We supply machine builders, and several now want a robot to put inside their packing and loading cells: a six-axis arm with its own hook gripper, ready to bolt down. It has to carry 60 kg at the tool flange, gripper included. The job behind it is 600 × 400 mm crates, up to 280 mm high and 20 kg full, hooked under their short ends. They stand on rails with 150 mm free below. The wrist centre should get at least 2 m out from the turning axis, and the robot has to turn half a circle either way. I want 90°/s or more on the three big axes and 200°/s on the wrist, with ±0.1 mm repeatability. If the control fails in mid-swing, a mechanical stop must catch the main turn at full speed and load.

It stands on a concrete hall floor with M24 anchors, inside a 1.1 m circle, and the complete thing stays under 1,100 kg. Fitters bring it in on forks 120 × 45 mm in section. Plan for 10 to 55 °C and IP64. The flange is ISO 9409-1-100-6-M8, so customers can fit their own tools later. A separate cabinet with the amplifiers feeds it from 400 V three-phase; we also get 24 V and 6 bar air. Whatever feeds the gripper will wear, so it must come off without opening the arm.

We'd build about 1,000 a year. It's a middle-priced product: buyers compare quotes, but a stopped line costs them more than the robot. We have our own mills, lathes, sheet-metal shop, welding, paint and assembly, and regular suppliers for iron and light-metal castings, forgings, gears, mouldings, extrusions, springs, electronics and catalogue drives.

# The design

**What the crate and the cell demand**

The gripper may weigh 40 kg, which leaves 20 kg for the crate. With the crate's centre about 450 mm beyond the A5 axis and the gripper's about 260 mm, the 60 kg acts 0.32 m out. The worst static case is the arm stretched level. The worst crash is the same arm turning about A1 at full speed.

**Decisions**

1. **Link lengths.** The shoulder stands 350 mm out from A1, the link arm is 1,110 mm long, and the wrist centre lies 820 mm ahead of the elbow and 145 mm above it. Reach is 350 + 1,110 + √(820² + 145²) = 2,293 mm. The shoulder is only 475 mm above the floor plate. The price is that the elbow meets the hall floor with the link arm 19° below level.

2. **A link arm on one side.** A fork would hold the elbow from both sides, but it would take the space where the A2 motor lies on its own axis. I accept the twist of a single-sided arm and make it a closed box in ductile iron with 9 mm walls. At its narrowest its section modulus is about 200 cm³, so even the full A2 peak gives 11,000 N m / 200 cm³ = 55 MPa. Aluminium has less than half the stiffness of iron, so the same box would bend more than twice as far.

3. **Wrist motors behind the elbow.** Three motors of 6.2 kg each at the wrist would load A3 by 18.6 × 9.81 × 0.82 = 150 N m. Behind the elbow they balance about 47 N m instead. Three concentric shafts carry their power forward; two are driven by toothed belts and the inner one directly. The forearm is A356, because its mass loads both A2 and A3.

4. **Drives.** Cycloidal reducers have little backlash, and their own output bearings carry the links. I take 80% efficiency. The loads rest on estimated masses.

   | Axis | Needed | Motor through reducer | Rated |
   |---|---|---|---|
   | A1 | about 4,200 N m to reach full speed in 0.5 s | 20 × 150 × 0.8 = 2,400 N m | 2,000, peak 4,900 |
   | A2 | about 3,800 N m, static | 30 × 185 × 0.8 = 4,440 N m | 4,400 |
   | A3 | about 1,100 N m, static | 20 × 145 × 0.8 = 2,320 N m | 1,600 |
   | A4, A5 | 60 × 9.81 × 0.32 = 190 N m | 4.5 × 81 × 0.8 = 292 N m | 290 |
   | A6 | 20 N m, crate 100 mm off centre | 4.5 × 59 × 0.8 = 212 N m | 150 |

   A2 holds the arm without a spring balancer, so I leave out that wearing part. It is also the slowest main axis: 3,500 × 6 / 185 = 114°/s at rated motor speed, and I rate it at 102°/s.

5. **Turning past half a circle, and stopping there.** A lug 40 mm wide against a fixed dog 26 mm wide, 266 mm from the axis, would end the turn at about 173°. So the lug drags the dog along a rod for 63 mm, and the stop comes at 186°. The loaded arm has about 950 kg m², which at 128°/s is ½ × 950 × 2.23² = 2.4 kJ. The motor's rotor and gears turn up to 150 times as fast as the arm and add roughly 0.5 kJ. A failed control can also leave the motor pushing at its own peak, 2.5 times its rated torque, which adds 2.5 × 2,400 × 0.055 / 0.266 = 1.2 kJ. So the steel sleeve behind each buffer, which folds by 55 mm, has to do so at (2.4 + 0.5 + 1.2) / 0.055 = 75 kN plus a tenth for the estimated masses, about 82 kN. With a 2 mm wall it would fold at about 45 kN and take only 2.5 kJ. The force grows with the wall to the power of 1.5, so I make the wall 3 mm: 45 × (3 / 2)^1.5 = 83 kN, or 4.6 kJ. The lug, rod, posts and arm aren't checked for that force yet, and must be before release. I doubt the rod most, because the lug pushes 36 mm above its axis and tilts the slider on it with 83 × 0.036 = 3.0 kN m.

6. **Hooks.** Shut, the upper edges of the hook tips stand 516 mm apart, so each hook carries a 600 mm crate 42 mm in from its end. Half a crate, 98 N, acts 234 mm inside the pivot and tries to open the jaw with 23 N m; I allow 46 for hard moves. One 40 mm cylinder at 6 bar gives 754 N × 58 mm = 44 N m, too little. Two per jaw give 87 N m, and an end lock holds the jaw shut if the air fails.

7. **Cables and hoses.** The harness rises through a tube on the A1 axis, 65 mm wide at its end bushes, with 1,290 mm between clamps to take up the twist. It then follows the link arm in a corrugated hose. The gripper's line is separate and plugs in at both ends. A spring-loaded collar in a tube above the forearm gathers up to 245 mm of it. It ends on the fixed half of a rotary feed-through, so A6 doesn't wind it up.

8. **Heat and dirt.** Between 10 and 55 °C the aluminium arm grows about 0.5 mm more than its 968 mm inner shaft. A bellows coupling with 1 mm of give takes this, and the two outer shafts float in their rear bearing seats. Lip seals close the turning gaps, and gaskets the wrist covers, the resolver box and the connector panel.

9. **Standing on the floor.** A 960 mm plate, 50 mm thick, spreads the load. For a tilting moment estimated at 21.6 kN m, the far pair of anchors pulls 21.6 / (2 × 0.695) = 15.5 kN each. Fork pockets on the foot have 148 × 55 mm windows.

**How the pieces are made**

- Base, column, link arm and stop parts with lugs or posts: ductile iron, sand cast with draft, then milled or turned at the seats. At 1,000 a year patterns pay, and cores give the hollow shapes.
- Arm, wrist body, swing housing, round cover and pivot brackets: A356, sand cast.
- Floor plate: flame cut. Fork pockets, sheet brackets and flat covers: laser cut, some bent.
- Shafts, sleeves, hubs and tubes: turned or sawn, and ground where bearings sit.
- Gripper frame: laser-cut aluminium plates that slot together, welded, then drilled so that weld distortion doesn't move the holes.
- Bought: motors with brakes and resolvers, reducers, bevel gears, belts, bearings, seals, cylinders, valve, feed-through, hose clamps.

**Order of assembly and service**

1. With the column upside down, fit the A1 reducer and the base. Turn them over onto the floor plate; add fork pockets, stop and A1 motor.
2. Fit the link arm with its A2 reducer, then the A2 motor.
3. Fit the arm with its A3 reducer, then the A3 motor.
4. Build the wrist with its shafts on the bench and slide it into the arm from the front. Add pulleys, belts and wrist motors from the rear.
5. Add resolver box, hose guide and brackets, then the adapter disc and gripper, and pull in the harness.
6. Fill the gear rooms and zero the axes: A1 to A3 with a 6 mm pin, A4 to A6 by marks.

Belt tension is gauged through two plugged windows in the arm. The floor anchors can be retightened with the robot in place.

**Check against the brief**

- 60 kg at the flange: met statically on every axis but A2, on estimated masses. A2's 4,400 N m against 3,800 isn't shown for 55 °C, as servomotors are usually rated at 40 °C; the maker's derating must be applied. Gripper and crate use up the 60 kg, so the gripper must be weighed.
- Crate 600 × 400 × 280 mm, 20 kg: met; about 325 mm is free above the hooks, and the hooks sweep about 111 mm below the crate, where 150 mm is free.
- Reach 2 m: met, 2,293 mm.
- Half a turn either way: met, ±185°.
- Speeds: met against 90 and 200°/s; the slowest are A2 at 102°/s and A5 at 245°/s.
- Repeatability ±0.1 mm: to be tested.
- Full-speed stop on A1: not met yet. The sleeve can take 4.6 kJ where 4.1 kJ may come, even with the motor still pushing, but the lug, rod, posts and arm aren't shown to bear its 83 kN. Once they are, to be tested with a drop test.
- M24 anchors inside a 1.1 m circle: met, four in a 960 mm plate. That the concrete holds 15.5 kN at each isn't shown; its class and thickness must be asked of the buyer.
- Under 1,100 kg: met, about 985 kg with plate and gripper.
- Forks 120 × 45 mm: met, with 148 × 55 mm windows.
- IP64 and 10 to 55 °C: to be tested; the motor plate has no gasket yet and needs one.
- Tool flange, 400 V, 24 V and 6 bar: met, with six M8 on a 100 mm circle, 400 V motors, a 24 V valve and cylinders sized at 6 bar.
- Gripper line off without opening the arm: met; both its plugs lie outside the arm.
- Middle price: not costed; quotes for drives and castings are needed.
- Few stopped lines: the life of reducers, belts and harness must still be worked out.

The buffers of A2, A3 and A5 stop a slow overrun, not a full-speed crash; those of A2 take about 300 J of a possible 1,000 J or more. An arm that breaks its stop can throw its crate, so before release these three axes need stops sized for full speed and load, which may cost some travel. The model doesn't have these changes yet: it still shows the slow-overrun buffers.

A trade-off I accept, and two points still open:

- With this gripper, A5 must stay between −65° and +90°, or the gripper can meet the arm. The control must hold these limits.
- The corrugated hose bends to about 73 mm at the rear end of A2's travel, where 127 mm is usual. The gripper's line bends to about 12 mm at one end of its spiral, where 26 mm is usual, and a long loop of it can catch on a cylinder. Before release the hose needs a longer loop or a moved clamp, and the line a wider bend at its spiral and a guard at the cylinder. Both then need a trial on the robot.

design.py (build123d, millimetres) builds the pieces and their assembly, and ends with product, the parts list, where each made piece names the folder of its shop programs. Its other words: bodies: what moves as one, the first standing still; joins: how the copies of a body hold; joints: a tree, each at 0 in the pose drawn; stops: copies that meet at the end of a range; loops: pins that close a linkage; couples: gears, screws, belts and cables; springs: their two ends; order: each copy with the way it comes from, and how far; show: about six seconds of the product at work; stands: false if it is held, hung or bolted down; mounted: what a wall, door or bench holds; carries: the load of its use; yearly: how many are made in a year; spec: the ratings, loads, sizes and flows of such a product; drives: what moves each axis; tools: tool points with their payload; harnesses: wires and cables with their ends, holds and runs, cut to length; tolerances: datums, sizes and fits that matter, by piece. Part 1 of 7:

FILE: design.py
"""Six-axis industrial robot of the 60 kg class on a round floor plate, with its energy supply hose and a pneumatic hook gripper."""

import functools
import math
from bisect import bisect
from itertools import accumulate
from typing import NamedTuple

from build123d import *


CUT, KEEP = Mode.SUBTRACT, Mode.INTERSECT
X, Y, Z = Vector(1, 0, 0), Vector(0, 1, 0), Vector(0, 0, 1)
PITCH = {3: 0.5, 4: 0.7, 5: 0.8, 6: 1, 8: 1.25, 10: 1.5, 12: 1.75, 16: 2, 20: 2.5}
CLEAR = {3: 3.4, 4: 4.5, 5: 5.5, 6: 6.6, 8: 9, 10: 11, 12: 13.5, 16: 17.5, 20: 22}
SUNK_HEAD = {8: (17.92, 5, 3), 10: (22.4, 6, 4)}  # ISO 10642: head, key, depth of the socket


class Holes(NamedTuple):
    """Like holes whose mouths lie in one plane; its z points out of the metal."""
    plane: Plane
    points: list
    d: float
    depth: float
    kind: str = "drill"  # drill, tap or ream
    through: bool = True
    sink: tuple = None  # counterbore: diameter, depth
    pitch: float = None  # of a fine thread
    run: float = None  # of the drill, where it goes on past the thread
    countersink: float = None  # diameter, at 90 degrees


def facing(way, x=0, y=0, z=0):
    """A plane through (x, y, z) that looks along way. Its own x is X, or Y where it looks along X."""
    return Plane((x, y, z), x_dir=Y if abs(Vector(way).X) > 0.999 else X, z_dir=way)


def ring(radius, count, start=0):
    return [polar(radius, start + 360 * k / count) for k in range(count)]


def polar(radius, angle):
    return radius * math.cos(math.radians(angle)), radius * math.sin(math.radians(angle))


def corners(u, v, *radius):
    return [(u, v, *radius), (-u, v, *radius), (-u, -v, *radius), (u, -v, *radius)]


def both_sides(half):
    """Points, followed by their mirror images in u = 0."""
    return [*half, *((-p[0], *p[1:]) for p in half[::-1] if p[0])]


def tapped(plane, points, d, depth, through=False, pitch=None):
    return Holes(plane, points, d, depth, "tap", through, None, pitch)


def radial(axis, radius, angle, height=0):
    """A plane that looks outward from a drum about the z of axis; its x runs along the drum."""
    u, v = polar(1, angle)
    out = axis.x_dir * u + axis.y_dir * v
    return Plane(axis.origin + out * radius + axis.z_dir * height, x_dir=axis.z_dir, z_dir=out)


PIPE_PLUG = {12: (1.5, 10, 6), 10: (1, 8, 5)}  # DIN 906: pitch, length, key


def oil_port(plane, d, run, points=((0, 0),)):
    """The thread of a pipe plug, drilled on into a gear room."""
    pitch, length, _ = PIPE_PLUG[d]
    return tapped(plane, list(points), d, length + 3, pitch=pitch)._replace(run=run)


FIXTURE_BOLTS = ring(80, 4, 45)


def fixture_sinks(plane):
    """The heads of the bolts that hold a casting lie in them, so that this whole face is milled in one clamping"""
    return Holes(plane, FIXTURE_BOLTS, 20, 4, through=False)


def zero_hole(plane):
    """At its axis's angle in ZERO, a 6 mm pin drops into it through the gauge cartridge."""
    return Holes(plane, [(0, 0)], 6, 8, "ream", False)


def zero_mark(plane):
    """A4, A5 and A6 are at 0 when two of these stand in line."""
    return Holes(plane, [(0, 0)], 3, 1, through=False)


# ---- Axes. Each link has its own frame: X forward, Y to the robot's left, Z up.
PLATE_D, PLATE_T, PLATE_CHAMFER = 960, 50, 3
SHOULDER_OUT, SHOULDER_UP = 350, 475
LINK_LENGTH, ELBOW_OFFSET, FOREARM, FLANGE_OUT = 1110, 145, 820, 170
POSE = {"A1": 22.8, "A2": -97, "A3": 127, "A4": 0, "A5": 55, "A6": -2}
RANGE = {"A1": (-185, 185), "A2": (-175, 60), "A3": (-120, 170), "A4": (-350, 350), "A5": (-125, 125), "A6": (-350, 350)}
ZERO = {"A1": -40, "A2": -90, "A3": 90}
BASE = Pos(0, 0, PLATE_T) * Rot(0, 0, -90)
COLUMN = BASE * Rot(0, 0, -POSE["A1"])
LINK = COLUMN * Pos(SHOULDER_OUT, 0, SHOULDER_UP) * Rot(0, POSE["A2"] + 90, 0)
ARM = LINK * Pos(0, 0, LINK_LENGTH) * Rot(0, POSE["A3"] - 90, 0)
WRIST = ARM * Pos(FOREARM, 0, ELBOW_OFFSET) * Rot(POSE["A4"], 0, 0)
SWING = WRIST * Rot(0, POSE["A5"] - 90, 0)
HAND = SWING * Rot(0, 0, -POSE["A6"])

DRAFT = 2  # degrees, on all castings
SLOPE = math.tan(math.radians(DRAFT))
LEAD_IN = 0.8  # chamfer at seats and spigots
SLIP, SNUG = 0.04, 0.016  # play of a spigot or a bonded hub, and grip of a bearing seat

# ---- Base
FOOT, FOOT_CORNER, FOOT_T, FOOT_RELIEF = 330, 248, 28, 9
FOOT_EDGE = both_sides([(FOOT_CORNER, -FOOT, 20), (FOOT, -FOOT_CORNER, 20), (FOOT, FOOT_CORNER, 20), (FOOT_CORNER, FOOT, 20)])
BASE_TOP, BASE_DECK, BASE_RIM, A1_SPIGOT_R = 200, 174, 180, 50
BASE_ROWS = [  # z, half length, half width, fullness, and how far a rib swells toward each corner
    (20, 322, 226, 2.6, 60), (58, 264, 217, 2.5, 44), (104, 214, 193, 2.2, 12), (150, 191, 186, 2, 0), (BASE_TOP - 12, 183, 182, 2, 0)]
BASE_ROOM = [(-2, 296, 208, 2.6, 42), (28, 280, 205, 2.6, 42), (58, 244, 200, 2.5, 38), (104, 198, 179, 2.2, 10), (140, 180, 171, 2, 0), (BASE_DECK, 160, 158, 2, 0)]
SNOUT_HALF, SNOUT_TOP, SNOUT_FLARE = 122, 168, 5  # connector box at the rear
SNOUT_MID, SNOUT_WINDOW = 94, (100, 54)
FOOT_BOLTS = corners(290, 210) + corners(210, 290)
FOOT_PINS = [(262, 262), (-262, -262)]
POCKET_SCREWS = [(x, y) for y in (282, -282) for x in (-100, 100)]
FLOOR_CLIP = (-150, -432)
ANCHORS, ANCHOR_SINK = corners(215, 368), (56, 34)  # beside the foot; washer, nut and stud lie in the sink, under a cap
BASE_RIB_SPREAD = 8  # degrees
FOOT_NOTCH = [(386, -26, 10), (430, -26), (430, 26), (386, 26, 10)]  # under each corner, for a pry bar
A1_SCREW_ANGLE = 15
A1_CARRIER_SCREWS, A1_CASE_SCREWS = ring(116, 16), ring(200, 18, A1_SCREW_ANGLE)
# The A1 stop: the column's lug drags a slider along a rod until it meets a buffer, 186 degrees each way.
# In a crash the sleeve behind that buffer folds up by 55 mm at about 83 kN, and both are then renewed
STOP_ROD_X, STOP_ROD_Z, STOP_ROD_D, STOP_ROD_PLAY = -266, 212, 32, 0.25
SLIDER_HALF, SLIDER_UNDER, SLIDER_DOG, SLIDER_TRAVEL = 25, 30, (13, 43), 63  # the dog's half thickness, and its top above the rod
A1_BUFFER_T, CRUSH_D, CRUSH_WALL, CRUSH_FLOOR, CRUSH_LENGTH = 16, 50, 3, 6, 85
POST_FACE = SLIDER_TRAVEL + SLIDER_HALF + A1_BUFFER_T + CRUSH_LENGTH
A1_STOP_SEAT, A1_STOP_FLOOR, A1_STOP_WALL, A1_STOP_TOP, A1_STOP_END = SNOUT_TOP - 3, 181, 200, 238, POST_FACE + 28
A1_STOP_EDGE, A1_STOP_TROUGH, A1_STOP_POST, A1_STOP_SCREWS, A1_STOP_PINS = ([(STOP_ROD_X + u, *rest) for u, *rest in points] for points in (
    corners(70, A1_STOP_END, 8), corners(37, POST_FACE, 11), both_sides([(52, POST_FACE - 5, 4), (52, A1_STOP_END, 8)]), corners(54, 84), [(0, -50), (0, 50)]))
A1_ZERO_BOSS = [(-226, 98, 6), (-196, 98, 6), (-196, 124, 6), (-226, 124, 6)]
STOP_ROD_AXIS, STOP_ROD_HALF = facing(Y, STOP_ROD_X, 0, STOP_ROD_Z), A1_STOP_END - 2
SNOUT_ROOF = A1_STOP_SEAT - SNOUT_MID - SNOUT_WINDOW[1]
PANEL_SCREWS = [(u, v) for u in (-108, 0, 108) for v in (-62, 62)]
PANEL_FACE = facing(-X, -FOOT - 6, 0, SNOUT_MID)
PLATE_HOLES = {"bolts": tapped(Plane.XY, FOOT_BOLTS, 20, PLATE_T, True), "pins": Holes(Plane.XY, FOOT_PINS, 16, 22, "ream", False),
               "anchors": Holes(Plane.XY, ANCHORS, 25, PLATE_T, sink=ANCHOR_SINK), "clip": tapped(Plane.XY, [FLOOR_CLIP], 10, 14)}
BASE_HOLES = {
    "bolts": Holes(facing(Z, z=FOOT_T), FOOT_BOLTS, CLEAR[20], FOOT_T, sink=(42, 1.5)),
    "pins": Holes(facing(Z, z=FOOT_T), FOOT_PINS, 16, FOOT_T, "ream"),
    "pockets": tapped(facing(Z, z=FOOT_T), POCKET_SCREWS, 16, FOOT_T, True),
    "carrier": Holes(facing(-Z, z=BASE_DECK), A1_CARRIER_SCREWS, CLEAR[12], BASE_TOP - BASE_DECK, sink=(22, 2)),
    "panel": tapped(PANEL_FACE, PANEL_SCREWS, 5, 13),
    "clamp": tapped(facing(-Z, *polar(143, 220), BASE_DECK), [(0, 0)], 10, 13),
    "stop": tapped(facing(Z, z=A1_STOP_SEAT), A1_STOP_SCREWS, 12, SNOUT_ROOF + 2, True),
    "stop pins": Holes(facing(Z, z=A1_STOP_SEAT), A1_STOP_PINS, 16, SNOUT_ROOF, "ream"),
    "earth": tapped(facing((0, -SNOUT_TOP, SNOUT_FLARE), -296, -SNOUT_HALF - SNOUT_FLARE / 4, SNOUT_TOP * 3 / 4), [(0, 0)], 8, 13),
    "bond": tapped(facing(-Y, -316, -SNOUT_HALF - SNOUT_FLARE / 2, SNOUT_TOP / 2), [(0, 0)], 8, SNOUT_HALF + SNOUT_FLARE / 2 - SNOUT_WINDOW[0], True),
}
POCKET_T, POCKET_HALF, POCKET_BEND = 12, 182, 20
POCKET_LEG, POCKET_FRAME, POCKET_SLOT = (232, 332), (190, 382, 97, 200), (210, 358, 120, 175)  # y from, y to, z from, z to

# ---- Column
SKIRT_R, SKIRT_BOTTOM, SCALLOP_TOP = 217, 240, 280
A1_LUG, A1_LUG_HALF = [(200, 241), (286, 241, 3), (288, 260, 6), (268, 314), (200, 314)], 20  # x, z; it runs up into the underside of the collar as a web
A1_CASE_R, A1_TOP, DECK_UNDER, DECK = 170, 305, 385, 405
GEAR_MODULE, PINION_TEETH, GEAR_TEETH, GEAR_Z, GEAR_WIDTH = 2.5, 24, 72, 349, 25
A1_MOTOR_X = -GEAR_MODULE * (PINION_TEETH + GEAR_TEETH) / 2
MAIN_PILOT_R, A2_PILOT_R, DECK_BORE, SEAL_SEAT = 65, 114.3 / 2, 40, (47.5, 10)  # seats are radius and depth
COLLAR_R, A2_SEAT, A2_MOTOR_Y, A2_REGISTER = 164, -40, -20, (65, 5)
COLUMN_SIDE = [(-200, 300, 10), (120, 300), (196, 316, 120), (318, 300, 40), (440, 372, 30), (440, 590), (372, 640, 50), (330, 688, 60), (-98, 598, 25), (-203, 404, 30)]
COLUMN_FLANK = [(530, 67), (170, 118), (-230, 142)]  # the curved side wall, from above
COLUMN_BACK = -135
STOP_WAY, STOP_WAY_Y = 231, -90  # radius and floor of the groove in which the A2 stop lug runs
BOWL_R, BOWL_TAIL = 140, (186, 482, 52)
WELL = [(-300, DECK), (108, DECK, 14), (108, 556, 30), (250, 660, 30), (250, 740), (-300, 740)]  # round the A1 motor
WELL_WALL = [(-310, -210), (260, -210), (260, 88), (20, 112, 400), (-310, 112)]  # from above
GEAR_ROOM = [(-186, -114, 50), (84, -114, 20), (152, -60, 20), (152, 98, 20), (-186, 118, 50)]
COLUMN_THROAT = [(120, 314), (198, 314), (198, 330), (244, 328, 8), (160, 385, 12), (120, 385)]  # cored out under the A2 motor
COLUMN_CREST = [(90, 500), (365, 500), (358, 622, 20), (324, 664, 20), (256, 644, 14), (236, 622, 12), (208, 622), (191, 640), (90, 640)]  # the way of the A2 motor's cables
A2_CARRIER_SCREWS = [polar(118, side + a) for side in (0, 90, 180, 270) for a in (-24, -8, 8, 24)]  # four beside each flat of the motor
A2_CASE_SCREWS = ring(175, 36, 5)
MAIN_MOTOR_SCREWS, A2_MOTOR_SCREWS, WRIST_MOTOR_SCREWS = (ring(radius, 4, 45) for radius in (82.5, 100, 50))
GAUGE_LUG = polar(236, 112)
WELL_FRONT, CLAMP_PILLAR = WELL[1][0], (140, 16, 548)  # the pillar's front, side and top
LEDGE, POST_AT = 425, (10, -108)
SHELF_PAD, SHELF_PAD_Y, OUTRIGGER_SCREWS = [(-52, 271), (52, 271), (48, 297, 6), (-48, 297, 6)], -262, [(x, -248) for x in (-34, 0, 34)]  # x, z
BOX_SEAT, BOX_WALL_TOP, BOX_SCREWS = Plane((-84, COLUMN_BACK - 2, 434), x_dir=Z, z_dir=-Y), 492, [(42, 50), (42, -50)]  # the resolver box hangs on the column's back
BOX_PAD = [(-50, -66, 12), (54, -66, 12), (54, 62, 12), (-50, 62, 12)]
SIDE_PADS = [(x, z) for x in (-30, -86) for z in (396, 488)]
SIDE_PAD_Y = 143
A2_AXIS = facing(Y, SHOULDER_OUT, 0, SHOULDER_UP)
COLUMN_HOLES = {
    "case": tapped(facing(-Z, z=SKIRT_BOTTOM), [(x, -y) for x, y in A1_CASE_SCREWS], 12, 22),
    "A1 motor": tapped(facing(Z, A1_MOTOR_X, 0, DECK), MAIN_MOTOR_SCREWS, 10, DECK - DECK_UNDER, True),
    "oil": tapped(facing(Z, z=DECK), [(50, 58)], 16, DECK - DECK_UNDER, True, 1.5),
    "clamp": tapped(facing(-X, WELL_FRONT, 0, CLAMP_PILLAR[2] - 16), [(0, 0)], 10, 14),
    "outrigger": tapped(facing(-Z, z=SHELF_PAD[0][1]), [(x, -y) for x, y in OUTRIGGER_SCREWS], 10, 27, True),
    "post": tapped(facing(Z, z=LEDGE), [POST_AT], 10, 17),
    "box": tapped(BOX_SEAT, BOX_SCREWS, 5, 10),
    "carrier": Holes(A2_AXIS.offset(A2_MOTOR_Y), A2_CARRIER_SCREWS, CLEAR[12], A2_MOTOR_Y - A2_SEAT),
    "A2 motor": tapped(A2_AXIS.offset(A2_MOTOR_Y), A2_MOTOR_SCREWS, 12, A2_MOTOR_Y - A2_SEAT, True),
    "fixture": Holes(A2_AXIS.offset(A2_MOTOR_Y), FIXTURE_BOLTS, CLEAR[6], A2_MOTOR_Y - A2_SEAT),
    "inner sinks": fixture_sinks(A2_AXIS.offset(A2_MOTOR_Y)), "outer sinks": fixture_sinks(facing(-Y, SHOULDER_OUT, A2_SEAT, SHOULDER_UP)),
    "pads": tapped(facing(Y, y=SIDE_PAD_Y), [(x, -z) for x, z in SIDE_PADS], 8, 14),
    "gauge": tapped(facing(Z + Y * SLOPE, *GAUGE_LUG, 339), [(0, 0)], 10, 22, True),
    "A2 gauge": tapped(facing(-X, WELL_FRONT, -116, SHOULDER_UP), [(0, 0)], 10, 12, True),
}
A1_GAUGE = COLUMN_HOLES["gauge"].plane
HOUSING_HOLES = {
    "screws": Holes(facing(Z, z=A1_STOP_WALL), A1_STOP_SCREWS, CLEAR[12], A1_STOP_WALL - A1_STOP_SEAT, sink=(22, 2)),
    "pins": Holes(facing(Z, z=A1_STOP_FLOOR), A1_STOP_PINS, 16, A1_STOP_FLOOR - A1_STOP_SEAT, "ream"),
    "lock": tapped(facing(Z, STOP_ROD_X, POST_FACE + 13, A1_STOP_TOP), [(0, 0)], 8, 11, True),
    "zero": zero_hole(Plane(Rot(0, 0, -ZERO["A1"]) * A1_GAUGE.offset(A1_STOP_TOP - A1_GAUGE.origin.Z).location)),
}

# ---- Link arm
HUB_R, HUB_FACE, HUB_BACK, A2_CASE_R = 187, -166, -274, 162
HEAD_R, HEAD_FACE, HEAD_BACK, HEAD_WALL = 162, -192, -346, 24
LINK_WALL, A3_SPIGOT_R = 9, 40
LINK_ROWS = [  # z, y of the inner face, the crease and the outer face, half widths at the crease and at the outer face
    (-20, -128, -280, -376, 168, 72), (30, -128, -288, -398, 179, 68), (70, -128, -296, -414, 175, 65), (120, -128, -306, -431, 154, 62), (200, -140, -318, -446, 119, 58),
    (290, -196, -324, -450, 100, 56), (400, -238, -327, -448, 95, 55), (530, -238, -328, -438, 92, 54), (720, -226, -314, -410, 88, 52), (910, -210, -294, -378, 90, 52),
    (1010, -204, -282, -356, 100, 56), (1090, -202, -270, -334, 112, 60)]
LINK_FLARE = [(0, -100), (0, HUB_FACE - 4), (HUB_R - 3, HUB_FACE - 4), (218, -220, 70), (330, -235, 400), (470, -226), (470, -100)]  # radius from A2, y: the inner face sweeps into the hub along this
LINK_MOUTH = [(-480, 70), (-400, 38), (-330, 22, 90), (-262, -34), (-150, -34), (-150, -120), (-480, -120)]  # y, z: the scoop under the box section
A3_CARRIER_SCREWS, A3_CASE_SCREWS = ring(66, 12), ring(123, 16, 11.25)
HEAD_COVER_R, HEAD_COVER_SCREWS = 106, ring(97, 6, 30)
LINK_CLAMPS = [(195, -450), (560, -440), (900, -385)]  # z, and y of the boss
SPARE_CLAMP = facing((-8, 2, 23), -66, -182, 190)  # on the hub, for a second hose
STOP_R, STOP_ARC, STOP_RING = 207, (-23, 55), (-136, -96)  # mean radius, degrees forward of the link arm, y from and to
A2_BUFFER, A2_OVERRUN = (40, 30), 1  # diameter and length; degrees past the range at which it touches
A3_AXIS = facing(Y, z=LINK_LENGTH)
A3_STOP_R, A3_GAUGE_Y = 166, -180
A3_LUG = both_sides([(12, 148), (23.5, 188, 3)])  # x, and how far below A3: its flanks lie square to the buffers
A3_LUG_FOOT, A3_LUG_BACKING = facing(Y, 0, HEAD_FACE - 5, LINK_LENGTH - A3_STOP_R), (110, -238)  # behind the foot the wall is thicker: radius, and its inner y
LINK_HOLES = {
    "case": tapped(facing(Y, y=HUB_FACE), A2_CASE_SCREWS, 8, 22),
    "carrier": Holes(facing(-Y, 0, HEAD_FACE - HEAD_WALL, LINK_LENGTH), A3_CARRIER_SCREWS, CLEAR[12], HEAD_WALL, sink=(22, 2)),
    "fixture": Holes(A3_AXIS.offset(HEAD_FACE), FIXTURE_BOLTS, CLEAR[6], HEAD_WALL), "sinks": fixture_sinks(A3_AXIS.offset(HEAD_FACE)),
    "cover": tapped(facing(-Y, 0, HEAD_BACK, LINK_LENGTH), HEAD_COVER_SCREWS, 5, 10),
    "oil": tapped(facing((0, -HUB_R, -8), 0, HUB_BACK + 8 * 120 / HUB_R, -120), [(0, 0)], 16, 15, True, 1.5),
    "filler": oil_port(radial(facing(Y), HUB_R, 165, -222), 12, 28),
    "gauge": tapped(facing(-Z, 0, A3_GAUGE_Y, LINK_LENGTH - A3_LUG[1][1]), [(0, 0)], 10, 12)._replace(run=A3_LUG[1][1] - A3_LUG[0][1] + 1),
    "spare": tapped(SPARE_CLAMP, [(0, 0)], 10, 12),
    **{f"clamp {k + 1}": tapped(facing(-Y, 0, y, z), [(0, 0)], 10, 14) for k, (z, y) in enumerate(LINK_CLAMPS)},
}

# ---- Arm
ARM_END, ARM_REAR, ARM_PADS = 538, -128, 264
ARM_ROWS = [(-95, 100, 250, 122, 3.2), (-30, 86, 253, 114, 3), (40, 72, 255, 106, 2.8), (130, 56, 255, 102, 2.4), (250, 48, 255, 103, 2.2), (400, 40, 254, 107, 2), (490, 40, 250, 105, 2),
            (ARM_END, 40, 250, 105, 2)]  # x, z from, z to, half width, fullness
ARM_ROOM = [(-56, 104, 240, 104, 3), (40, 84, 244, 95, 2.8), (130, 68, 244, 91, 2.4), (250, 59, 244, 92, 2.2), (400, 51, 243, 96, 2), (455, 52, 238, 93, 2), (505, 69, 221, 76, 2),
            (ARM_END + 50, 69, 221, 76, 2)]
A3_BOSS_R, A3_SEAT, A3_CASE_R, A3_FLOOR, A3_MOTOR_Y, SADDLE = 137, -125, 110, -82, -62, 87
BELT_BOX = both_sides([(0, 86, 200), (160, 108, 26), (160, 248, 26), (0, 256, 200)])  # y, z
BELT_ROOM = both_sides([(36, 108, 20), (142, 136, 20), (142, 226, 20)])
BELT_FLOOR, BELT_BOX_FRONT = -76, -48
SHAFT_WAY, TUBE_BEARING_SEAT, WRIST_SEAT = 24, ((55 + SLIP / 2) / 2, 11), (80, 22)  # the bearing slides in its seat as the arm grows warm
MOTOR_OFFSET = (100, 32)  # A4 and A5 motors beside and above the forearm's axis
MOTOR_PLATE_PINS = [(151, 180), (-151, 180)]
MOTOR_PLATE_T, MOTOR_PLATE_SCREWS = 15, both_sides([(66, 105), (130, 117), (130, 238), (40, 242)])
GUIDE_PAD = both_sides([(15, -60, 8), (18, 0, 50), (15, 60, 8)])
GUIDE_SCREWS = [(x, y) for x in (-20, 160) for y in (-44, 44)]
SIDE_BRACKET_Y, SIDE_BRACKET_SCREWS = 120, [(16, 150), (16, 190)]
CLAMP_STAND, GUIDE_STAND, GUIDE_EYE = 46, 54, 86  # from the foot of a hose clamp or guide to the hose's middle


def on_forearm(x, angle, radius):
    """A plane on the forearm's skin, so many degrees from its top toward the left."""
    up, left = polar(1, angle)
    return facing((0, left, up), x, left * radius, ELBOW_OFFSET + up * radius)


ARM_CLAMPS = [on_forearm(135, 120, 107), facing(Y, -100, 182, 200)]
ARM_BOSSES = [on_forearm(445, 0, 110), on_forearm(520, 16, 108)]  # for the user's fittings
ARM_PANEL, ARM_PANEL_Y, ARM_SEAM = [(52, 116, 16), (350, 112, 16), (350, 184, 16), (52, 194, 16)], 106.5, 400  # the flat on its left side, and the bead ahead of it
ARM_HOLES = {
    "wrist": tapped(facing(X, ARM_END, 0, ELBOW_OFFSET), ring(96, 20, 9), 6, 14),
    "case": tapped(facing(-Y, y=A3_SEAT), A3_CASE_SCREWS, 10, 22),
    "motor": tapped(facing(-Y, y=A3_FLOOR), MAIN_MOTOR_SCREWS, 10, A3_MOTOR_Y - A3_FLOOR, True),
    "plate": tapped(facing(-X, ARM_REAR), [(y, -z) for y, z in MOTOR_PLATE_SCREWS], 6, 15),
    "pins": Holes(facing(-X, ARM_REAR), [(y, -z) for y, z in MOTOR_PLATE_PINS], 6, 10, "ream", False),
    "guide": tapped(facing(Z, z=ARM_PADS), GUIDE_SCREWS, 8, 14),
    "bracket": tapped(facing(Y, y=SIDE_BRACKET_Y), [(x, -z) for x, z in SIDE_BRACKET_SCREWS], 6, 11),
    **{f"clamp {k + 1}": tapped(plane, [(0, 0)], 10, 14) for k, plane in enumerate(ARM_CLAMPS)},
    **{f"boss {k + 1}": tapped(plane, [(0, 0)], 10, 11) for k, plane in enumerate(ARM_BOSSES)},
    **{f"oil {k + 1}": oil_port(radial(facing(-Y), A3_BOSS_R + 1.4, angle, -A3_FLOOR - 2), 12, A3_BOSS_R - MAIN_PILOT_R + 3) for k, angle in enumerate((-170, -10))},
    "windows": Holes(facing(Z, z=253), [(-100, 85), (-100, -85)], 36, 27, sink=(44, 2.5)),  # the belts' tension is gauged through them
}

# ---- Wrist
WRIST_CASE_SCREWS, WRIST_CARRIER_SCREWS = ARM_HOLES["wrist"].points, ring(76, 20, 9)
WRIST_CASE_R, WRIST_CARRIER_R, WRIST_RIM, WRIST_OUTPUT = 86, 84, 14, 60  # of the A4 and A5 reducers
NECK_REAR = ARM_END + WRIST_OUTPUT - FOREARM
NECK_R, NECK_BORE, BARREL_R, BODY_FLANGE = 42, 35.5, 45, 10
A5_SEAT, TRUNNION_SEAT = 46, -48
NECK_FLAT, A5_BUFFER_SEAT = [(-60, 43.5), (-60, 90), (-176, 90), (-136, 41, 8)], 38.6  # x, z: room for the swing housing at the ends of A5
A5_CARRIER_SCREWS = [p for p in WRIST_CARRIER_SCREWS if p[0] > -60]  # none where the neck lies
CARTRIDGE_SCREWS, SLEEVE_SCREWS = ring(47, 4, 45), ring(29, 4, 45)
CARTRIDGE_R, CARTRIDGE_SEAT = 55, 14
BODY_HOLES = {
    "A4": Holes(facing(-X, NECK_REAR), WRIST_CARRIER_SCREWS, CLEAR[6], BODY_FLANGE),
    "cartridge": tapped(facing(-X, NECK_REAR + CARTRIDGE_SEAT), CARTRIDGE_SCREWS, 5, 10),
    "A5": Holes(facing(Y, y=A5_SEAT), A5_CARRIER_SCREWS, CLEAR[6], BODY_FLANGE),
    "trunnion": tapped(facing(-Y, y=TRUNNION_SEAT), SLEEVE_SCREWS, 5, 10),
    "drain": oil_port(facing(-Z, 0, -14, -BARREL_R), 10, 14),
    "filler": oil_port(facing(-Y, -196, -67.5), 10, 35),
    **{f"buffer {k + 1}": tapped(facing(Z * side, -120, -20, A5_BUFFER_SEAT * side), [(0, 0)], 5, 12, True) for k, side in enumerate((1, -1))},  # the swing housing meets them at 126 degrees
    "A4 mark": zero_mark(facing(Z, NECK_REAR + BODY_FLANGE / 2, 0, WRIST_CARRIER_R)),
    "A5 mark": zero_mark(facing(Z, 0, -38, BARREL_R)),
}
CHEEK_R, CHEEK_IN, CHEEK_FLOOR, CHEEK_OUT, CHEEK_ROOM = 62, -52, -70, -108, 49
SUPPORT_SEAT, TRUNNION_WAY, SLEEVE_SEAT, BEVEL_ROOM = ((90 - SNUG) / 2, 10), 42, (22, 55), (24, -96)
TUNNEL_R, TUNNEL_END, TOE_ROOM = 28, 6, (20, 59)  # the lower cross shaft's tunnel ends in a ball, which stays off the neck while an A5 buffer gives; its bore steps down round the gear's toe
RING_R, RING_IN, RING_OUT = 113, 54, A5_SEAT + WRIST_OUTPUT - WRIST_RIM
LOWER_SHAFT, BRIDGE_HALF, BRIDGE_TOP, A6_SEAT, A6_FLOOR, A6_CASE_R = -85, 80, -102, -142, -118, 56
A6_CASE_SCREWS, FLANGE_SCREWS, ISO_SCREWS = ring(65, 12, 15), ring(39, 12, 15), ring(50, 6, 30)
CHEEK_SCREWS = [polar(55.5, a) for a in (0, 60, 120, 180)] + [(x, z) for x in (-55.5, 55.5) for z in (-50, -100)] + [(-30, -135), (30, -135)]
COVER_SCREWS, COVER_DEPTH, NOTCH_FLOOR = ring(100, 2), 57, 44
NOTCH = [(91, -15, 14), (125, -28), (125, 28), (91, 15, 14)]
TENSIONER_AT, TENSIONER_THROW, TENSIONER_R = (24.6, -47), 2, 16  # x, z of its screw, inside the belt
WRIST_OIL, WRIST_OIL_ANGLES = 30, (90, 180)  # the ports of the A4 and A5 reducers, behind their output faces
SWING_HOLES = {
    "tensioner": tapped(facing(-Y, y=CHEEK_FLOOR), [TENSIONER_AT], 5, 9),
    "A5": tapped(facing(Y, y=RING_OUT), WRIST_CASE_SCREWS, 6, 14),
    "A6": tapped(facing(-Z, z=A6_SEAT), A6_CASE_SCREWS, 5, 13),
    "sleeve": tapped(facing(-Y, 0, CHEEK_FLOOR, LOWER_SHAFT), SLEEVE_SCREWS, 5, 9),
    "cover": tapped(facing(-Y, y=CHEEK_OUT), CHEEK_SCREWS, 5, 10),
    "boss": tapped(facing(Y, 34, RING_OUT, -126), [(0, 0)], 10, 11),
    "front": tapped(facing(X, BRIDGE_HALF, 0, -134), [(-10, 0), (10, 0)], 4, 7),
    # The A5 reducer's plugs sit in its own case, and are reached through these
    **{f"A5 plug {k + 1}": Holes(radial(facing(-Y), RING_R, angle, -A5_SEAT - WRIST_OIL), [(0, 0)], 12, RING_R - WRIST_CASE_R) for k, angle in enumerate(WRIST_OIL_ANGLES)},
    "A6 oil": oil_port(facing(-X, -BRIDGE_HALF, 0, A6_FLOOR + 2), 10, 66, [(-14, 0), (14, 0)]),
    "A5 mark": zero_mark(facing(X, CHEEK_R, -64)),
    "A6 mark": zero_mark(facing(X, BRIDGE_HALF, 0, -137)),
}

# ---- Gripper
DISC_R, DISC_TOP, DISC_UNDER = 204, -163, -174
FRAME_TOP, FRAME_UNDER, RAIL_TOP, END_TOP = -200, -264, -217, -199
FRAME_SCREWS, FRAME_SEAT, BUSH_R = ring(82, 12, 15), (66, 5), 14
FRAME_T, FRAME_HALF, FRAME_END, BEAM_T, RIB_Y, RIB_OUT, RIB_TOP = 10, 137, 364, 25, 326, 10, -204
FRAME_FLOOR, LAP, LAP_PLAY = FRAME_UNDER + FRAME_T, -229, 0.2  # walls and ribs are slotted into each other as far as LAP
HUB_OUTSIDE, HUB_BORE, HUB_PILOT = 100, 62, (70, 3)
PIVOT, LEVER_PIN, CYLINDER_PIN, CROSSBAR_AT = (492, -223), (469, -170), (122, -237), (486, -540)  # y, z
LUG_OUT, LUG_IN, LUG_R, FINGER_T, FINGER_IN = 178, 146, 25, 12, 180
PIN_D, PIN_LENGTH, PIN_FLANGE, PIN_WASHER, EYE_HALF = 12, 16, (11, 2), 1.6, 6.8  # the flange's radius and thickness
CYLINDER_X, TAB_OUT = FINGER_IN - (PIN_LENGTH + PIN_FLANGE[1]) / 2, FINGER_IN - PIN_LENGTH - PIN_FLANGE[1]
FINGER = [(475, -146, 15), (519, -212, 40), (576, -384, 6), (428, -708, 4), (352, -675, 3), (364, -649, 3), (408, -667, 6), (531, -386, 6), (466, -240, 40), (449, -160, 15)]
CROSSBAR, CROSSBAR_LEAN = (20, 30), -24
VALVE_AT, VALVE_SCREWS, SENSOR_BOX_AT, SENSOR_BOX_SIZE = (0, 270), [(-22, 270), (22, 270)], (115, -24), (11, 24, 62)
CORNER_PAD, CORNER_SCREWS = (149, FRAME_END + BEAM_T / 2), (-214, -249)  # x, y; z
FRAME_HOLES = {
    "hub": Holes(facing(-Z, z=FRAME_UNDER), FRAME_SCREWS, CLEAR[10], FRAME_T),
    "valve": tapped(facing(Z, z=FRAME_FLOOR), VALVE_SCREWS, 5, FRAME_T, True),
    "sensor box": tapped(facing(Z, *SENSOR_BOX_AT, FRAME_FLOOR), [(0, -14), (0, 14)], 4, FRAME_T, True),
}
# The rotary feed-through lies in a groove of the adapter disc. Its stator is screwed to the swing housing, so that A6 doesn't wind up the gripper's line
FEED_BORE, FEED_GAP, FEED_R, FEED_FLOOR, FEED_TOP, FEED_OUTLETS = 74, 88, 112, -178, -153, [(-12, 134), (12, 134)]
FEED_SCREWS, FEED_INLETS, FEED_ARM_TOP, LINE_CLAMP_XY = ring(102, 4, 45), [(4, 101, -130), (4, 117, -130)], A6_SEAT - 1, (-100, 140)
JAW_RANGE = (-15, 25)  # shut, open
PIVOT_D, PIVOT_END = 25, 20
CYLINDER_SPAN = math.dist(LEVER_PIN, CYLINDER_PIN)
CYLINDER_HALF, CYLINDER_BORE, CYLINDER_PORTS = 25, 40, (34, 220)
VALVE_SIZE, VALVE_PORTS = (36, 30, 36), (-21, -7, 7, 21)


# ---- Motors and reducers: bought units with the usual sizes of their classes
class Motor(NamedTuple):
    """Flange on z = 0, shaft along +z, sockets on the +x side."""
    half: float
    flange: float
    pilot: float
    screws: list
    screw: int
    body: float
    tail_half: float
    length: float
    shaft: tuple  # diameter, length, key
    rotor: float
    sockets: list  # y, z of the power and the resolver socket


MAIN_MOTOR = Motor(77.5, 14, MAIN_PILOT_R, MAIN_MOTOR_SCREWS, 10, 128, 62, 235, (32, 58, 10), 44, [(-20, -52), (20, -204)])
A2_MOTOR = MAIN_MOTOR._replace(half=90, flange=18, pilot=A2_PILOT_R, screws=A2_MOTOR_SCREWS, screw=12, shaft=(35, 79, 10), rotor=52, sockets=[(0, -46), (20, -88)])
WRIST_MOTOR = Motor(48, 10, 40, WRIST_MOTOR_SCREWS, 6, 116, 44, 188, (19, 50, 6), 26, [(-15, -58), (15, -94)])


class Reducer(NamedTuple):
    """Output face on z = 0, looking along +z."""
    case: list  # outside of the case, from its rear to its front
    bore: float
    race: float  # section of the main bearings
    flange: float
    spigot: tuple
    hollow: float
    input: tuple  # radius, from, to
    case_holes: list
    carrier_holes: Holes
    closed: bool = False  # it has seats for input seals, and no oil ways in its back


A1_FLANGE, A1_DRUM = (BASE_TOP - SKIRT_BOTTOM, BASE_TOP - SKIRT_BOTTOM + 12), 188
A1_DRAIN = oil_port(radial(Plane.XY, A1_DRUM, 135, -15), 12, 15)
A1_REDUCER = Reducer([(A1_CASE_R - 2, -105), (A1_CASE_R - SLIP, -103), (A1_CASE_R - SLIP, A1_FLANGE[0]), (SKIRT_R - 3, A1_FLANGE[0]), (SKIRT_R - 3, A1_FLANGE[1]), (A1_DRUM, A1_FLANGE[1]), (A1_DRUM, -7), (A1_DRUM - 3, -4)],
                     152, 18, 140, (A1_SPIGOT_R, 8), 37.5, (64, BASE_TOP - GEAR_Z, -31.1),
                     [Holes(facing(Z, z=A1_FLANGE[1]), COLUMN_HOLES["case"].points, CLEAR[12], 12), A1_DRAIN, Holes(Plane(A1_DRAIN.plane.offset(-14).location * Rot(0, 38, 0)), [(0, 0)], 7, 44)],
                     tapped(Plane.XY, A1_CARRIER_SCREWS, 12, 22))
A2_REDUCER = Reducer([(A2_CASE_R - 1, -136), (A2_CASE_R - SLIP, -135), (A2_CASE_R - SLIP, -126), (HUB_R, -126), (HUB_R, -96), (A2_CASE_R - SLIP, -96), (A2_CASE_R - SLIP, -11), (A2_CASE_R - 3, -8)],
                     146, 18, 140, (A2_REGISTER[0], A2_REGISTER[1] - 1), 26.1, (26, -134, 8), [Holes(facing(Z, z=-96), A2_CASE_SCREWS, CLEAR[8], 30)], tapped(Plane.XY, A2_CARRIER_SCREWS, 12, 22))
A3_REDUCER = Reducer([(A3_CASE_R - 1, -108), (A3_CASE_R - SLIP, -107), (A3_CASE_R - SLIP, -67), (135, -67), (135, -45), (A3_CASE_R, -45), (A3_CASE_R, -7)], 98, 14, 92, (A3_SPIGOT_R, 5), 0, (26, -118, -29),
                     [Holes(facing(Z, z=-45), A3_CASE_SCREWS, CLEAR[10], 22)], tapped(Plane.XY, A3_CARRIER_SCREWS, 12, 19))
WRIST_PORTS, INPUT_SEAL = [oil_port(radial(Plane.XY, WRIST_CASE_R, angle, -WRIST_OIL), 10, 29) for angle in WRIST_OIL_ANGLES], (27, 5)
WRIST_REDUCER = Reducer([(79, -80), (80 - SLIP, -79), (80 - SLIP, -WRIST_OUTPUT), (105, -WRIST_OUTPUT), (105, WRIST_RIM - WRIST_OUTPUT), (WRIST_CASE_R - SLIP, WRIST_RIM - WRIST_OUTPUT),
                         (WRIST_CASE_R - SLIP, -14), (WRIST_CASE_R - 1, -13)], 64, 10, WRIST_CARRIER_R, (CARTRIDGE_R, 3), 22.1, (22, -80, -8),
                        [Holes(facing(Z, z=WRIST_RIM - WRIST_OUTPUT), WRIST_CASE_SCREWS, CLEAR[6], WRIST_RIM), tapped(facing(-Z, z=-WRIST_OUTPUT), COVER_SCREWS, 5, WRIST_RIM, True),
                         zero_mark(radial(Plane.XY, WRIST_CASE_R, 0, -18)), *WRIST_PORTS],
                        tapped(Plane.XY, WRIST_CARRIER_SCREWS, 6, 12, True), closed=True)
A6_REDUCER = Reducer([(A6_CASE_R - 1, -37), (A6_CASE_R - SLIP, -36), (A6_CASE_R - SLIP, -14), (72, -14), (72, -3)], 51, 6, 47, (20, 3), 0, (9, -40, -13),
                     [Holes(facing(Z, z=-3), A6_CASE_SCREWS, CLEAR[5], 11, sink=(9.5, 5.5))], tapped(Plane.XY, FLANGE_SCREWS, 6, 12, True))
RATIO = {"A1": 50, "A2": 185, "A3": 145, "A4": 81, "A5": 82, "A6": 59}  # A1 has a spur stage as well
GEAR_SCREWS, GEAR_BORE = ring(55, 6), 90
FLANGE_T = 14

# ---- Wrist drive train. Along a shaft, z runs back from the point where its bevel gear's axes cross.
KEY, KEY_DEPTH, SHORT_KEY, LONG_KEY = 4, 2.5, 10, 16
CIRCLIP = {12: (11.5, 1, 14.5), 25: (23.9, 1.2, 28.8), 35: (33, 1.5, 40)}  # groove, thickness, outside
CLIP_PLAY, CLIP_END = 0.1, 3  # in its groove, and how far the shaft runs on past the hub
BEVEL_MODULE, LARGE_SEAT, SMALL_SEAT, SHIM = 2, 50, 31, 0.5  # the shim behind each gear is picked from 0.3 to 0.7 to set the backlash
LARGE_BEVEL, SMALL_BEVEL = (32, 11, 25, 20, LARGE_SEAT - SHIM), (20, 8, 12, 11, SMALL_SEAT - SHIM)  # teeth, face, bore, hub radius, back
SMALL_TOE = 16  # the small gear's front face
REAR_TEETH, CHEEK_TEETH, PULLEY_WIDTH, BELT_WIDTH = 36, 33, 20, 16  # AT5
PULLEY_R = {REAR_TEETH: 28, CHEEK_TEETH: 25.65}
A4_PULLEY, A5_PULLEY, A5_BEARING, CHEEK_PULLEY = 900, 924, 948.5, 82
A4_CLIP, A5_CLIP, A6_CLIP, CHEEK_CLIP = A4_PULLEY + PULLEY_WIDTH, A5_BEARING + 7, SMALL_SEAT + 5, CHEEK_PULLEY + PULLEY_WIDTH  # the faces that circlips bear on
STUB_COLLAR, STUB_CLIP = (21, A5_SEAT - WRIST_REDUCER.input[2]), A5_SEAT - WRIST_REDUCER.input[1]  # radius and face; the A5 reducer's input lies between collar and circlip
A4_TUBE, A5_TUBE, A6_ROD, A5_STUB, CROSS = (230, A4_CLIP + CLIP_END), (SMALL_SEAT, A5_CLIP + CLIP_END), (SMALL_TOE - CLIP_END, 981), (32, STUB_CLIP + 5), (SMALL_TOE - CLIP_END, CHEEK_CLIP + CLIP_END)  # from, to
A4_SEATS, A5_SEATS = (302, 886), (213, A5_PULLEY)  # the tubes are ground outside these
GEAR_KEY = (23.5, SHORT_KEY)  # middle, length
A4_KEYS, A5_KEYS, A6_KEYS = [(250, LONG_KEY), (A4_PULLEY + 10, LONG_KEY)], [(44, SHORT_KEY), (A5_PULLEY + 10, LONG_KEY)], [GEAR_KEY, (971, LONG_KEY)]
STUB_KEYS, CROSS_KEYS = [(41, SHORT_KEY), (75, LONG_KEY)], [GEAR_KEY, (CHEEK_PULLEY + 10, LONG_KEY)]
A5_SEAL, A6_SEAL, CROSS_SEAL, SEAL_GRIP = 192, 37.5, 58, 0.15  # they keep the bevel gears' oil out of the arm and the cheek
SEAL_TRACK = (-1, 8)  # from and to, past a seal's face: the A5 tube and the cross shafts are hardened there
BELT_SHIFT, NUT_PLATE, NUT_PLATE_T, NUT_POCKET = 3, (42, 52, 8), 6, 7.5  # each belt motor slides so far either way, with its nut plate
CARTRIDGE_BEARINGS, CROSS_BEARINGS = (50, 201), (31, 67)
MOTOR_FACE, SPACER = ARM_REAR - MOTOR_PLATE_T, 70
CABLE_BRACKET_SCREWS, LEAD_CLAMP_AT = [(92, 86), (122, 86)], (118, 6)

# ---- Energy supply
HOSE_D, BUNDLE_D, CABLE_STAND, LEADS_D, LEADS_STAND, LINE_D, LINE_STAND, STUD = 63.5, 26, WELL_FRONT, 21, 17, 12, 20, 10
CABLE_CLAMP, HOSE_CLAMP, HOSE_GUIDE = (BUNDLE_D, CABLE_STAND, 6), (HOSE_D, CLAMP_STAND, 8), (GUIDE_EYE, GUIDE_STAND, 6)  # bore, stand, wall
OUTLET_LENGTH, OUTLET_BRANCH, OUTLET_BORE = 100, Plane((22, 0, CLAMP_STAND), x_dir=(1, 1, 0), z_dir=(3, -3, -2)), 26  # the motor leads leave the hose by this branch
GUIDE_PLATE_T, GUIDE_Y, GUIDE_Z = 8, -48, 329
GUIDE_TUBE, NOSE_TUBE, TUBE_WALL = (104, -195, 244), (84, 130, 515), 3  # diameter, from, to; the trumpet ends outside the circle that the adapter disc sweeps about A5
GUIDE_CLAMPS, GUIDE_CLAMP_WIDTH = (-156, 224), 30
RING_SPIGOT, SLEEVE_LENGTH, COLLAR_LENGTH, COLLAR_CUP = 16, 20, 60, (35, 46)  # the cup's radius and depth
FRONT_SLEEVE_LENGTH = 60  # it stops the collar so far behind the trumpet that the line leaves the gland straight
COLLAR_REST, RETRACT = NOSE_TUBE[1] + SLEEVE_LENGTH, NOSE_TUBE[2] - NOSE_TUBE[1] - SLEEVE_LENGTH - COLLAR_LENGTH - FRONT_SLEEVE_LENGTH
CAP_BORE, CAP_WEB = HOSE_D / 2 - 0.55, (52, 58)  # it squeezes the crests of the hose; z of the wall that carries the sockets
ANCHOR_COLLAR, SPRING_GUARD = 10, (16, 1, 320)  # the spring pulls on the axis, in a tube on which the line's spiral rides; its diameter, wall and length
SPRING = (1.2, 13, COLLAR_REST + COLLAR_CUP[1] - GUIDE_TUBE[1] - CAP_WEB[1] - 2 * ANCHOR_COLLAR)  # wire, outside, fitted length
COIL_R, COIL_STAND = 26, 128  # the line's spiral, and the post on the end cap at which it starts
OUTRIGGER_T, POST_D, POST_LENGTH, LOOP_CLAMP_AT = 10, 24, 208, (12, -292)
BUNDLE_CLAMP, SPACER_LENGTH = (29, 30, 5), 25  # bore, stand, wall; the spacers under the arm's two hose clamps
SHEET, SHEET_BEND, GASKET, GASKET_GAP = 3, 4, 1, 0.8
BOX_HALF, BOX_HEIGHT, BOX_WALL = (70, 92), 46, 5  # resolver box
LID_SCREWS, BOARD_SCREWS = corners(62, 84), [(x, y) for x in (-52, -10) for y in (-68, 68)]
BOARD, BOARD_Z, BOARD_T = (-58, 16, 74), 14, 1.6  # x from, x to, half width
GLANDS, GLAND_Z = [-60 + 20 * k for k in range(7)], 19.5
PANEL_T = 6
PANEL_PORTS = {"power": (0, -22), "data": (52, 20), "air": (-18, 20), "valve": (14, 20)}


# ---------------------------------------------------------------- features


def outline(points, plane=Plane.XY):
    """A face through the corners (u, v) or (u, v, radius)."""
    spans = []
    for before, here, after in zip(points[-1:] + points[:-1], points, points[1:] + points[:1]):
        tip, radius = Vector(*here[:2]), here[2] if len(here) > 2 else 0
        a, b = (Vector(*before[:2]) - tip).normalized(), (Vector(*after[:2]) - tip).normalized()
        half = math.radians(a.get_angle(b)) / 2
        spans.append([tip + a * (radius / math.tan(half)), tip + (a + b).normalized() * (radius / math.sin(half) - radius), tip + b * (radius / math.tan(half))] if radius else [tip])
    edges = []
    for span, following in zip(spans, spans[1:] + spans[:1]):
        if len(span) == 3:
            edges.append(Edge.make_three_point_arc(*span))
        if (following[0] - span[-1]).length > 1e-6:
            edges.append(Edge.make_line(span[-1], following[0]))
    return plane * Face(Wire(edges))


def inset(points, by):
    """The corners of an anticlockwise outline, moved inward."""
    moved = []
    for before, here, after in zip(points[-1:] + points[:-1], points, points[1:] + points[:1]):
        tip = Vector(*here[:2])
        a, b = Z.cross((tip - Vector(*before[:2])).normalized()), Z.cross((Vector(*after[:2]) - tip).normalized())
        tip += (a + b) * (by / (1 + a.dot(b)))
        moved.append((tip.X, tip.Y, *here[2:]))
    return moved


def turned(profile, plane=Plane.XY, mode=Mode.ADD, arc=360):
    """Revolves the profile (radius, height) about the plane's z."""
    half_section = outline(profile, Plane(plane.origin, x_dir=plane.x_dir, z_dir=-plane.y_dir))
    return revolve(half_section, Axis(plane.origin, plane.z_dir), arc, mode=mode)


def disc(radius, start, end, plane=Plane.XY, mode=Mode.ADD, bore=0):
    return turned([(bore, start), (radius, start), (radius, end), (bore, end)], plane, mode)


def prism(points, start, end, plane=Plane.XY, mode=Mode.ADD):
    return extrude(outline(points, plane.offset(start)), end - start, dir=plane.z_dir, mode=mode)


def drafted(points, below, above, plane=Plane.XY, mode=Mode.ADD, slope=SLOPE):
    """A prism that narrows both ways from the parting plane, or widens for a negative slope."""
    return loft([outline(inset(points, abs(h) * slope), plane.offset(h)) for h in sorted({below, 0, above})], ruled=True, mode=mode)


def seat(plane, radius, depth):
    """A bored seat with its lead-in."""
    turned([(0, 1), (radius + LEAD_IN, 1), (radius + LEAD_IN, 0), (radius, -LEAD_IN), (radius, -depth), (0, -depth)], plane, CUT)


def boss(plane, radius, depth, flare=0.6, mode=Mode.ADD):
    return turned([(0, 0), (radius, 0), (radius + flare * depth, -depth), (0, -depth)], plane, mode)

def pilot_of(holes):
    """Diameter and full depth of the drill that opens a hole."""
    if holes.kind == "tap":
        pitch = holes.pitch or PITCH[holes.d]
        return holes.d - pitch, holes.run or holes.depth + (0 if holes.through else 3 * pitch)
    if holes.kind == "ream":
        return holes.d - 0.25, holes.depth + (0 if holes.through else 1.5)
    return holes.d, holes.depth


def drill(*patterns):
    for holes in patterns:
        (d, deep), r = pilot_of(holes), holes.d / 2
        mouth = [(0, 0.5), (holes.sink[0] / 2, 0.5), (holes.sink[0] / 2, -holes.sink[1]), (r, -holes.sink[1])] if holes.sink else [(0, 0.5), (r, 0.5)]
        if holes.countersink:
            mouth = [(0, 0.5), (holes.countersink / 2 + 0.5, 0.5), (r, r - holes.countersink / 2)]
        full = deep if holes.kind == "ream" else holes.depth
        step = [(r, -full), (d / 2, -full)][:1 if full == deep else 2] if d < holes.d else []
        floor = [(r, -deep - 0.5), (0, -deep - 0.5)] if holes.through else [*step, (d / 2, -deep), (0, -deep - 0.3 * d)]
        hole = turned(mouth + floor, mode=Mode.PRIVATE)
        add([hole.moved(holes.plane.location * Pos(*p)) for p in holes.points], mode=CUT)


def even(rows, count):
    """Rows at even steps, on curves that pass through the given ones and never overshoot them."""
    rates = [[(v - u) / (b[0] - a[0]) for u, v in zip(a, b)] for a, b in zip(rows, rows[1:])]
    slopes = [rates[0], *([2 * p * q / (p + q) if p * q > 0 else 0 for p, q in zip(a, b)] for a, b in zip(rates, rates[1:])), rates[-1]]
    out = []
    for i in range(count):
        at = rows[0][0] + (rows[-1][0] - rows[0][0]) * i / (count - 1)
        k = min(bisect([r[0] for r in rows], at), len(rows) - 1) - 1
        h = rows[k + 1][0] - rows[k][0]
        t = (at - rows[k][0]) / h
        out.append([(1 + 2 * t) * (1 - t) ** 2 * a + t * (1 - t) ** 2 * h * p + t * t * (3 - 2 * t) * b + t * t * (t - 1) * h * q for a, b, p, q in zip(rows[k], rows[k + 1], slopes[k], slopes[k + 1])])
    return out


def oval(plane, a, b, fullness, lean=0):
    """A section of half sizes a and b: 2 is an ellipse, 3 is full. Both halves lean in from v = 0 by the draft."""
    edges = []
    for side in (1, -1):
        turns = [k * math.pi / 200 for k in range(201)]
        rise = [math.sin(t) ** (2 / fullness) if 0 < k < 200 else 0 for k, t in enumerate(turns)]
        fine = [Vector((a - lean * b * r) * math.copysign(abs(math.cos(t)) ** (2 / fullness), math.cos(t)), b * r) * side for t, r in zip(turns, rise)]
        run = [0, *accumulate((q - p).length for p, q in zip(fine, fine[1:]))]
        spots = [(bisect(run, s := run[-1] * k / 12) - 1, s) for k in range(1, 12)]
        points = [fine[0], *(fine[i] + (fine[i + 1] - fine[i]) * ((s - run[i]) / (run[i + 1] - run[i])) for i, s in spots), fine[-1]]
        ways = [Vector(-lean, way).normalized() * (side * run[-1] / 12) for way in (1, -1)]
        edges.append(Edge.make_spline(points, ways, parameters=list(range(13)), scale=False))
    return plane * Face(Wire(edges))


def add_blended(piece, shape, radius):
    """Adds the shape with a fillet where it meets the piece."""
    before = piece.part
    add(shape)
    fillet(new_edges(before, shape, combined=piece.part), radius)


def blend(piece, radius, where):
    """Fillets the edges whose two ends and middle pass the test."""
    fillet([e for e in piece.edges() if all(where(e @ t) for t in (0, 0.5, 1))], radius)


# ---------------------------------------------------------------- castings: each is a skin, less its cored room, less the machining


def base_section(z, a, b, fullness, rib):
    """An oval that blends into a rib toward each corner."""
    points = []
    for angle in range(-180, 180, 5):
        u, v = polar(1, angle)
        wall = (abs(u / a) ** fullness + abs(v / b) ** fullness) ** (-1 / fullness)
        points.append((*polar(wall + rib * math.exp(-((angle % 90 - 45) / BASE_RIB_SPREAD) ** 2), angle), z))
    return Face(Wire([Edge.make_spline(points, periodic=True, parameters=list(range(len(points) + 1)))]))


@functools.cache
def base_skin():
    with BuildPart() as skin:
        drafted(FOOT_EDGE, 0, FOOT_T)
        blend(skin, 4, lambda p: p.Z > FOOT_T - 0.1)
        add_blended(skin, loft([base_section(*row) for row in even(BASE_ROWS, 10)], mode=Mode.PRIVATE), 5)
        boss(facing(Z, z=BASE_TOP), BASE_RIM, 13, SLOPE)
        snout = both_sides([(SNOUT_HALF + SNOUT_FLARE, 0), (SNOUT_HALF, SNOUT_TOP, 12)])
        prism(snout, PANEL_FACE.origin.X, -110, Plane.YZ)
    return skin.part


@functools.cache
def base_room():
    with BuildPart() as room:
        loft([base_section(*row) for row in even(BASE_ROOM, 10)])
        prism(corners(*SNOUT_WINDOW, 16), -230, 1, PANEL_FACE)
        prism(both_sides([(190, -2), (180, FOOT_RELIEF)]), 100, FOOT + 10, Plane.YZ)  # in front, the foot stands on its corners
    return room.part


def make_base():
    with BuildPart() as base:
        add(base_skin())
        add(base_room(), mode=CUT)
        seat(facing(Z, z=BASE_TOP), A1_SPIGOT_R, 30)  # centres the A1 reducer, and lets the harness through
        for k in range(4):
            prism(FOOT_NOTCH, 0, FOOT_RELIEF, Plane.XY.rotated((0, 0, 45 + 90 * k)), CUT)
        prism([p[:2] for p in inset(A1_STOP_EDGE, -2)], A1_STOP_SEAT, SNOUT_TOP + 1, mode=CUT)
        drill(*BASE_HOLES.values())
    return base.part


def stop_housing_skin(stock=0):
    """A trough with a post at each end"""
    other_post = [(x, -y, r) for x, y, r in A1_STOP_POST[::-1]]
    with BuildPart() as skin:
        for edge, top in ((A1_STOP_EDGE, A1_STOP_WALL), (A1_STOP_POST, A1_STOP_TOP), (other_post, A1_STOP_TOP), (A1_ZERO_BOSS, A1_STOP_TOP)):
            drafted(inset(edge, -stock * SLOPE), 0, top - A1_STOP_SEAT + stock, Plane.XY.offset(A1_STOP_SEAT - stock))
        drafted(inset(A1_STOP_TROUGH, 4), 0, A1_STOP_TOP - A1_STOP_FLOOR, Plane.XY.offset(A1_STOP_FLOOR + 3), CUT, -SLOPE)
    return skin.part


def make_stop_housing():
    with BuildPart() as housing:
        add(stop_housing_skin())
        prism(A1_STOP_TROUGH, A1_STOP_FLOOR, A1_STOP_TOP, mode=CUT)
        disc((STOP_ROD_D + STOP_ROD_PLAY) / 2, -A1_STOP_END, A1_STOP_END, STOP_ROD_AXIS, CUT)
        drill(*HOUSING_HOLES.values())
    return housing.part


def shoulder_point(radius, angle):
    """x, z in the column, so many degrees forward of straight above A2."""
    up, forward = polar(radius, angle)
    return SHOULDER_OUT + forward, SHOULDER_UP + up
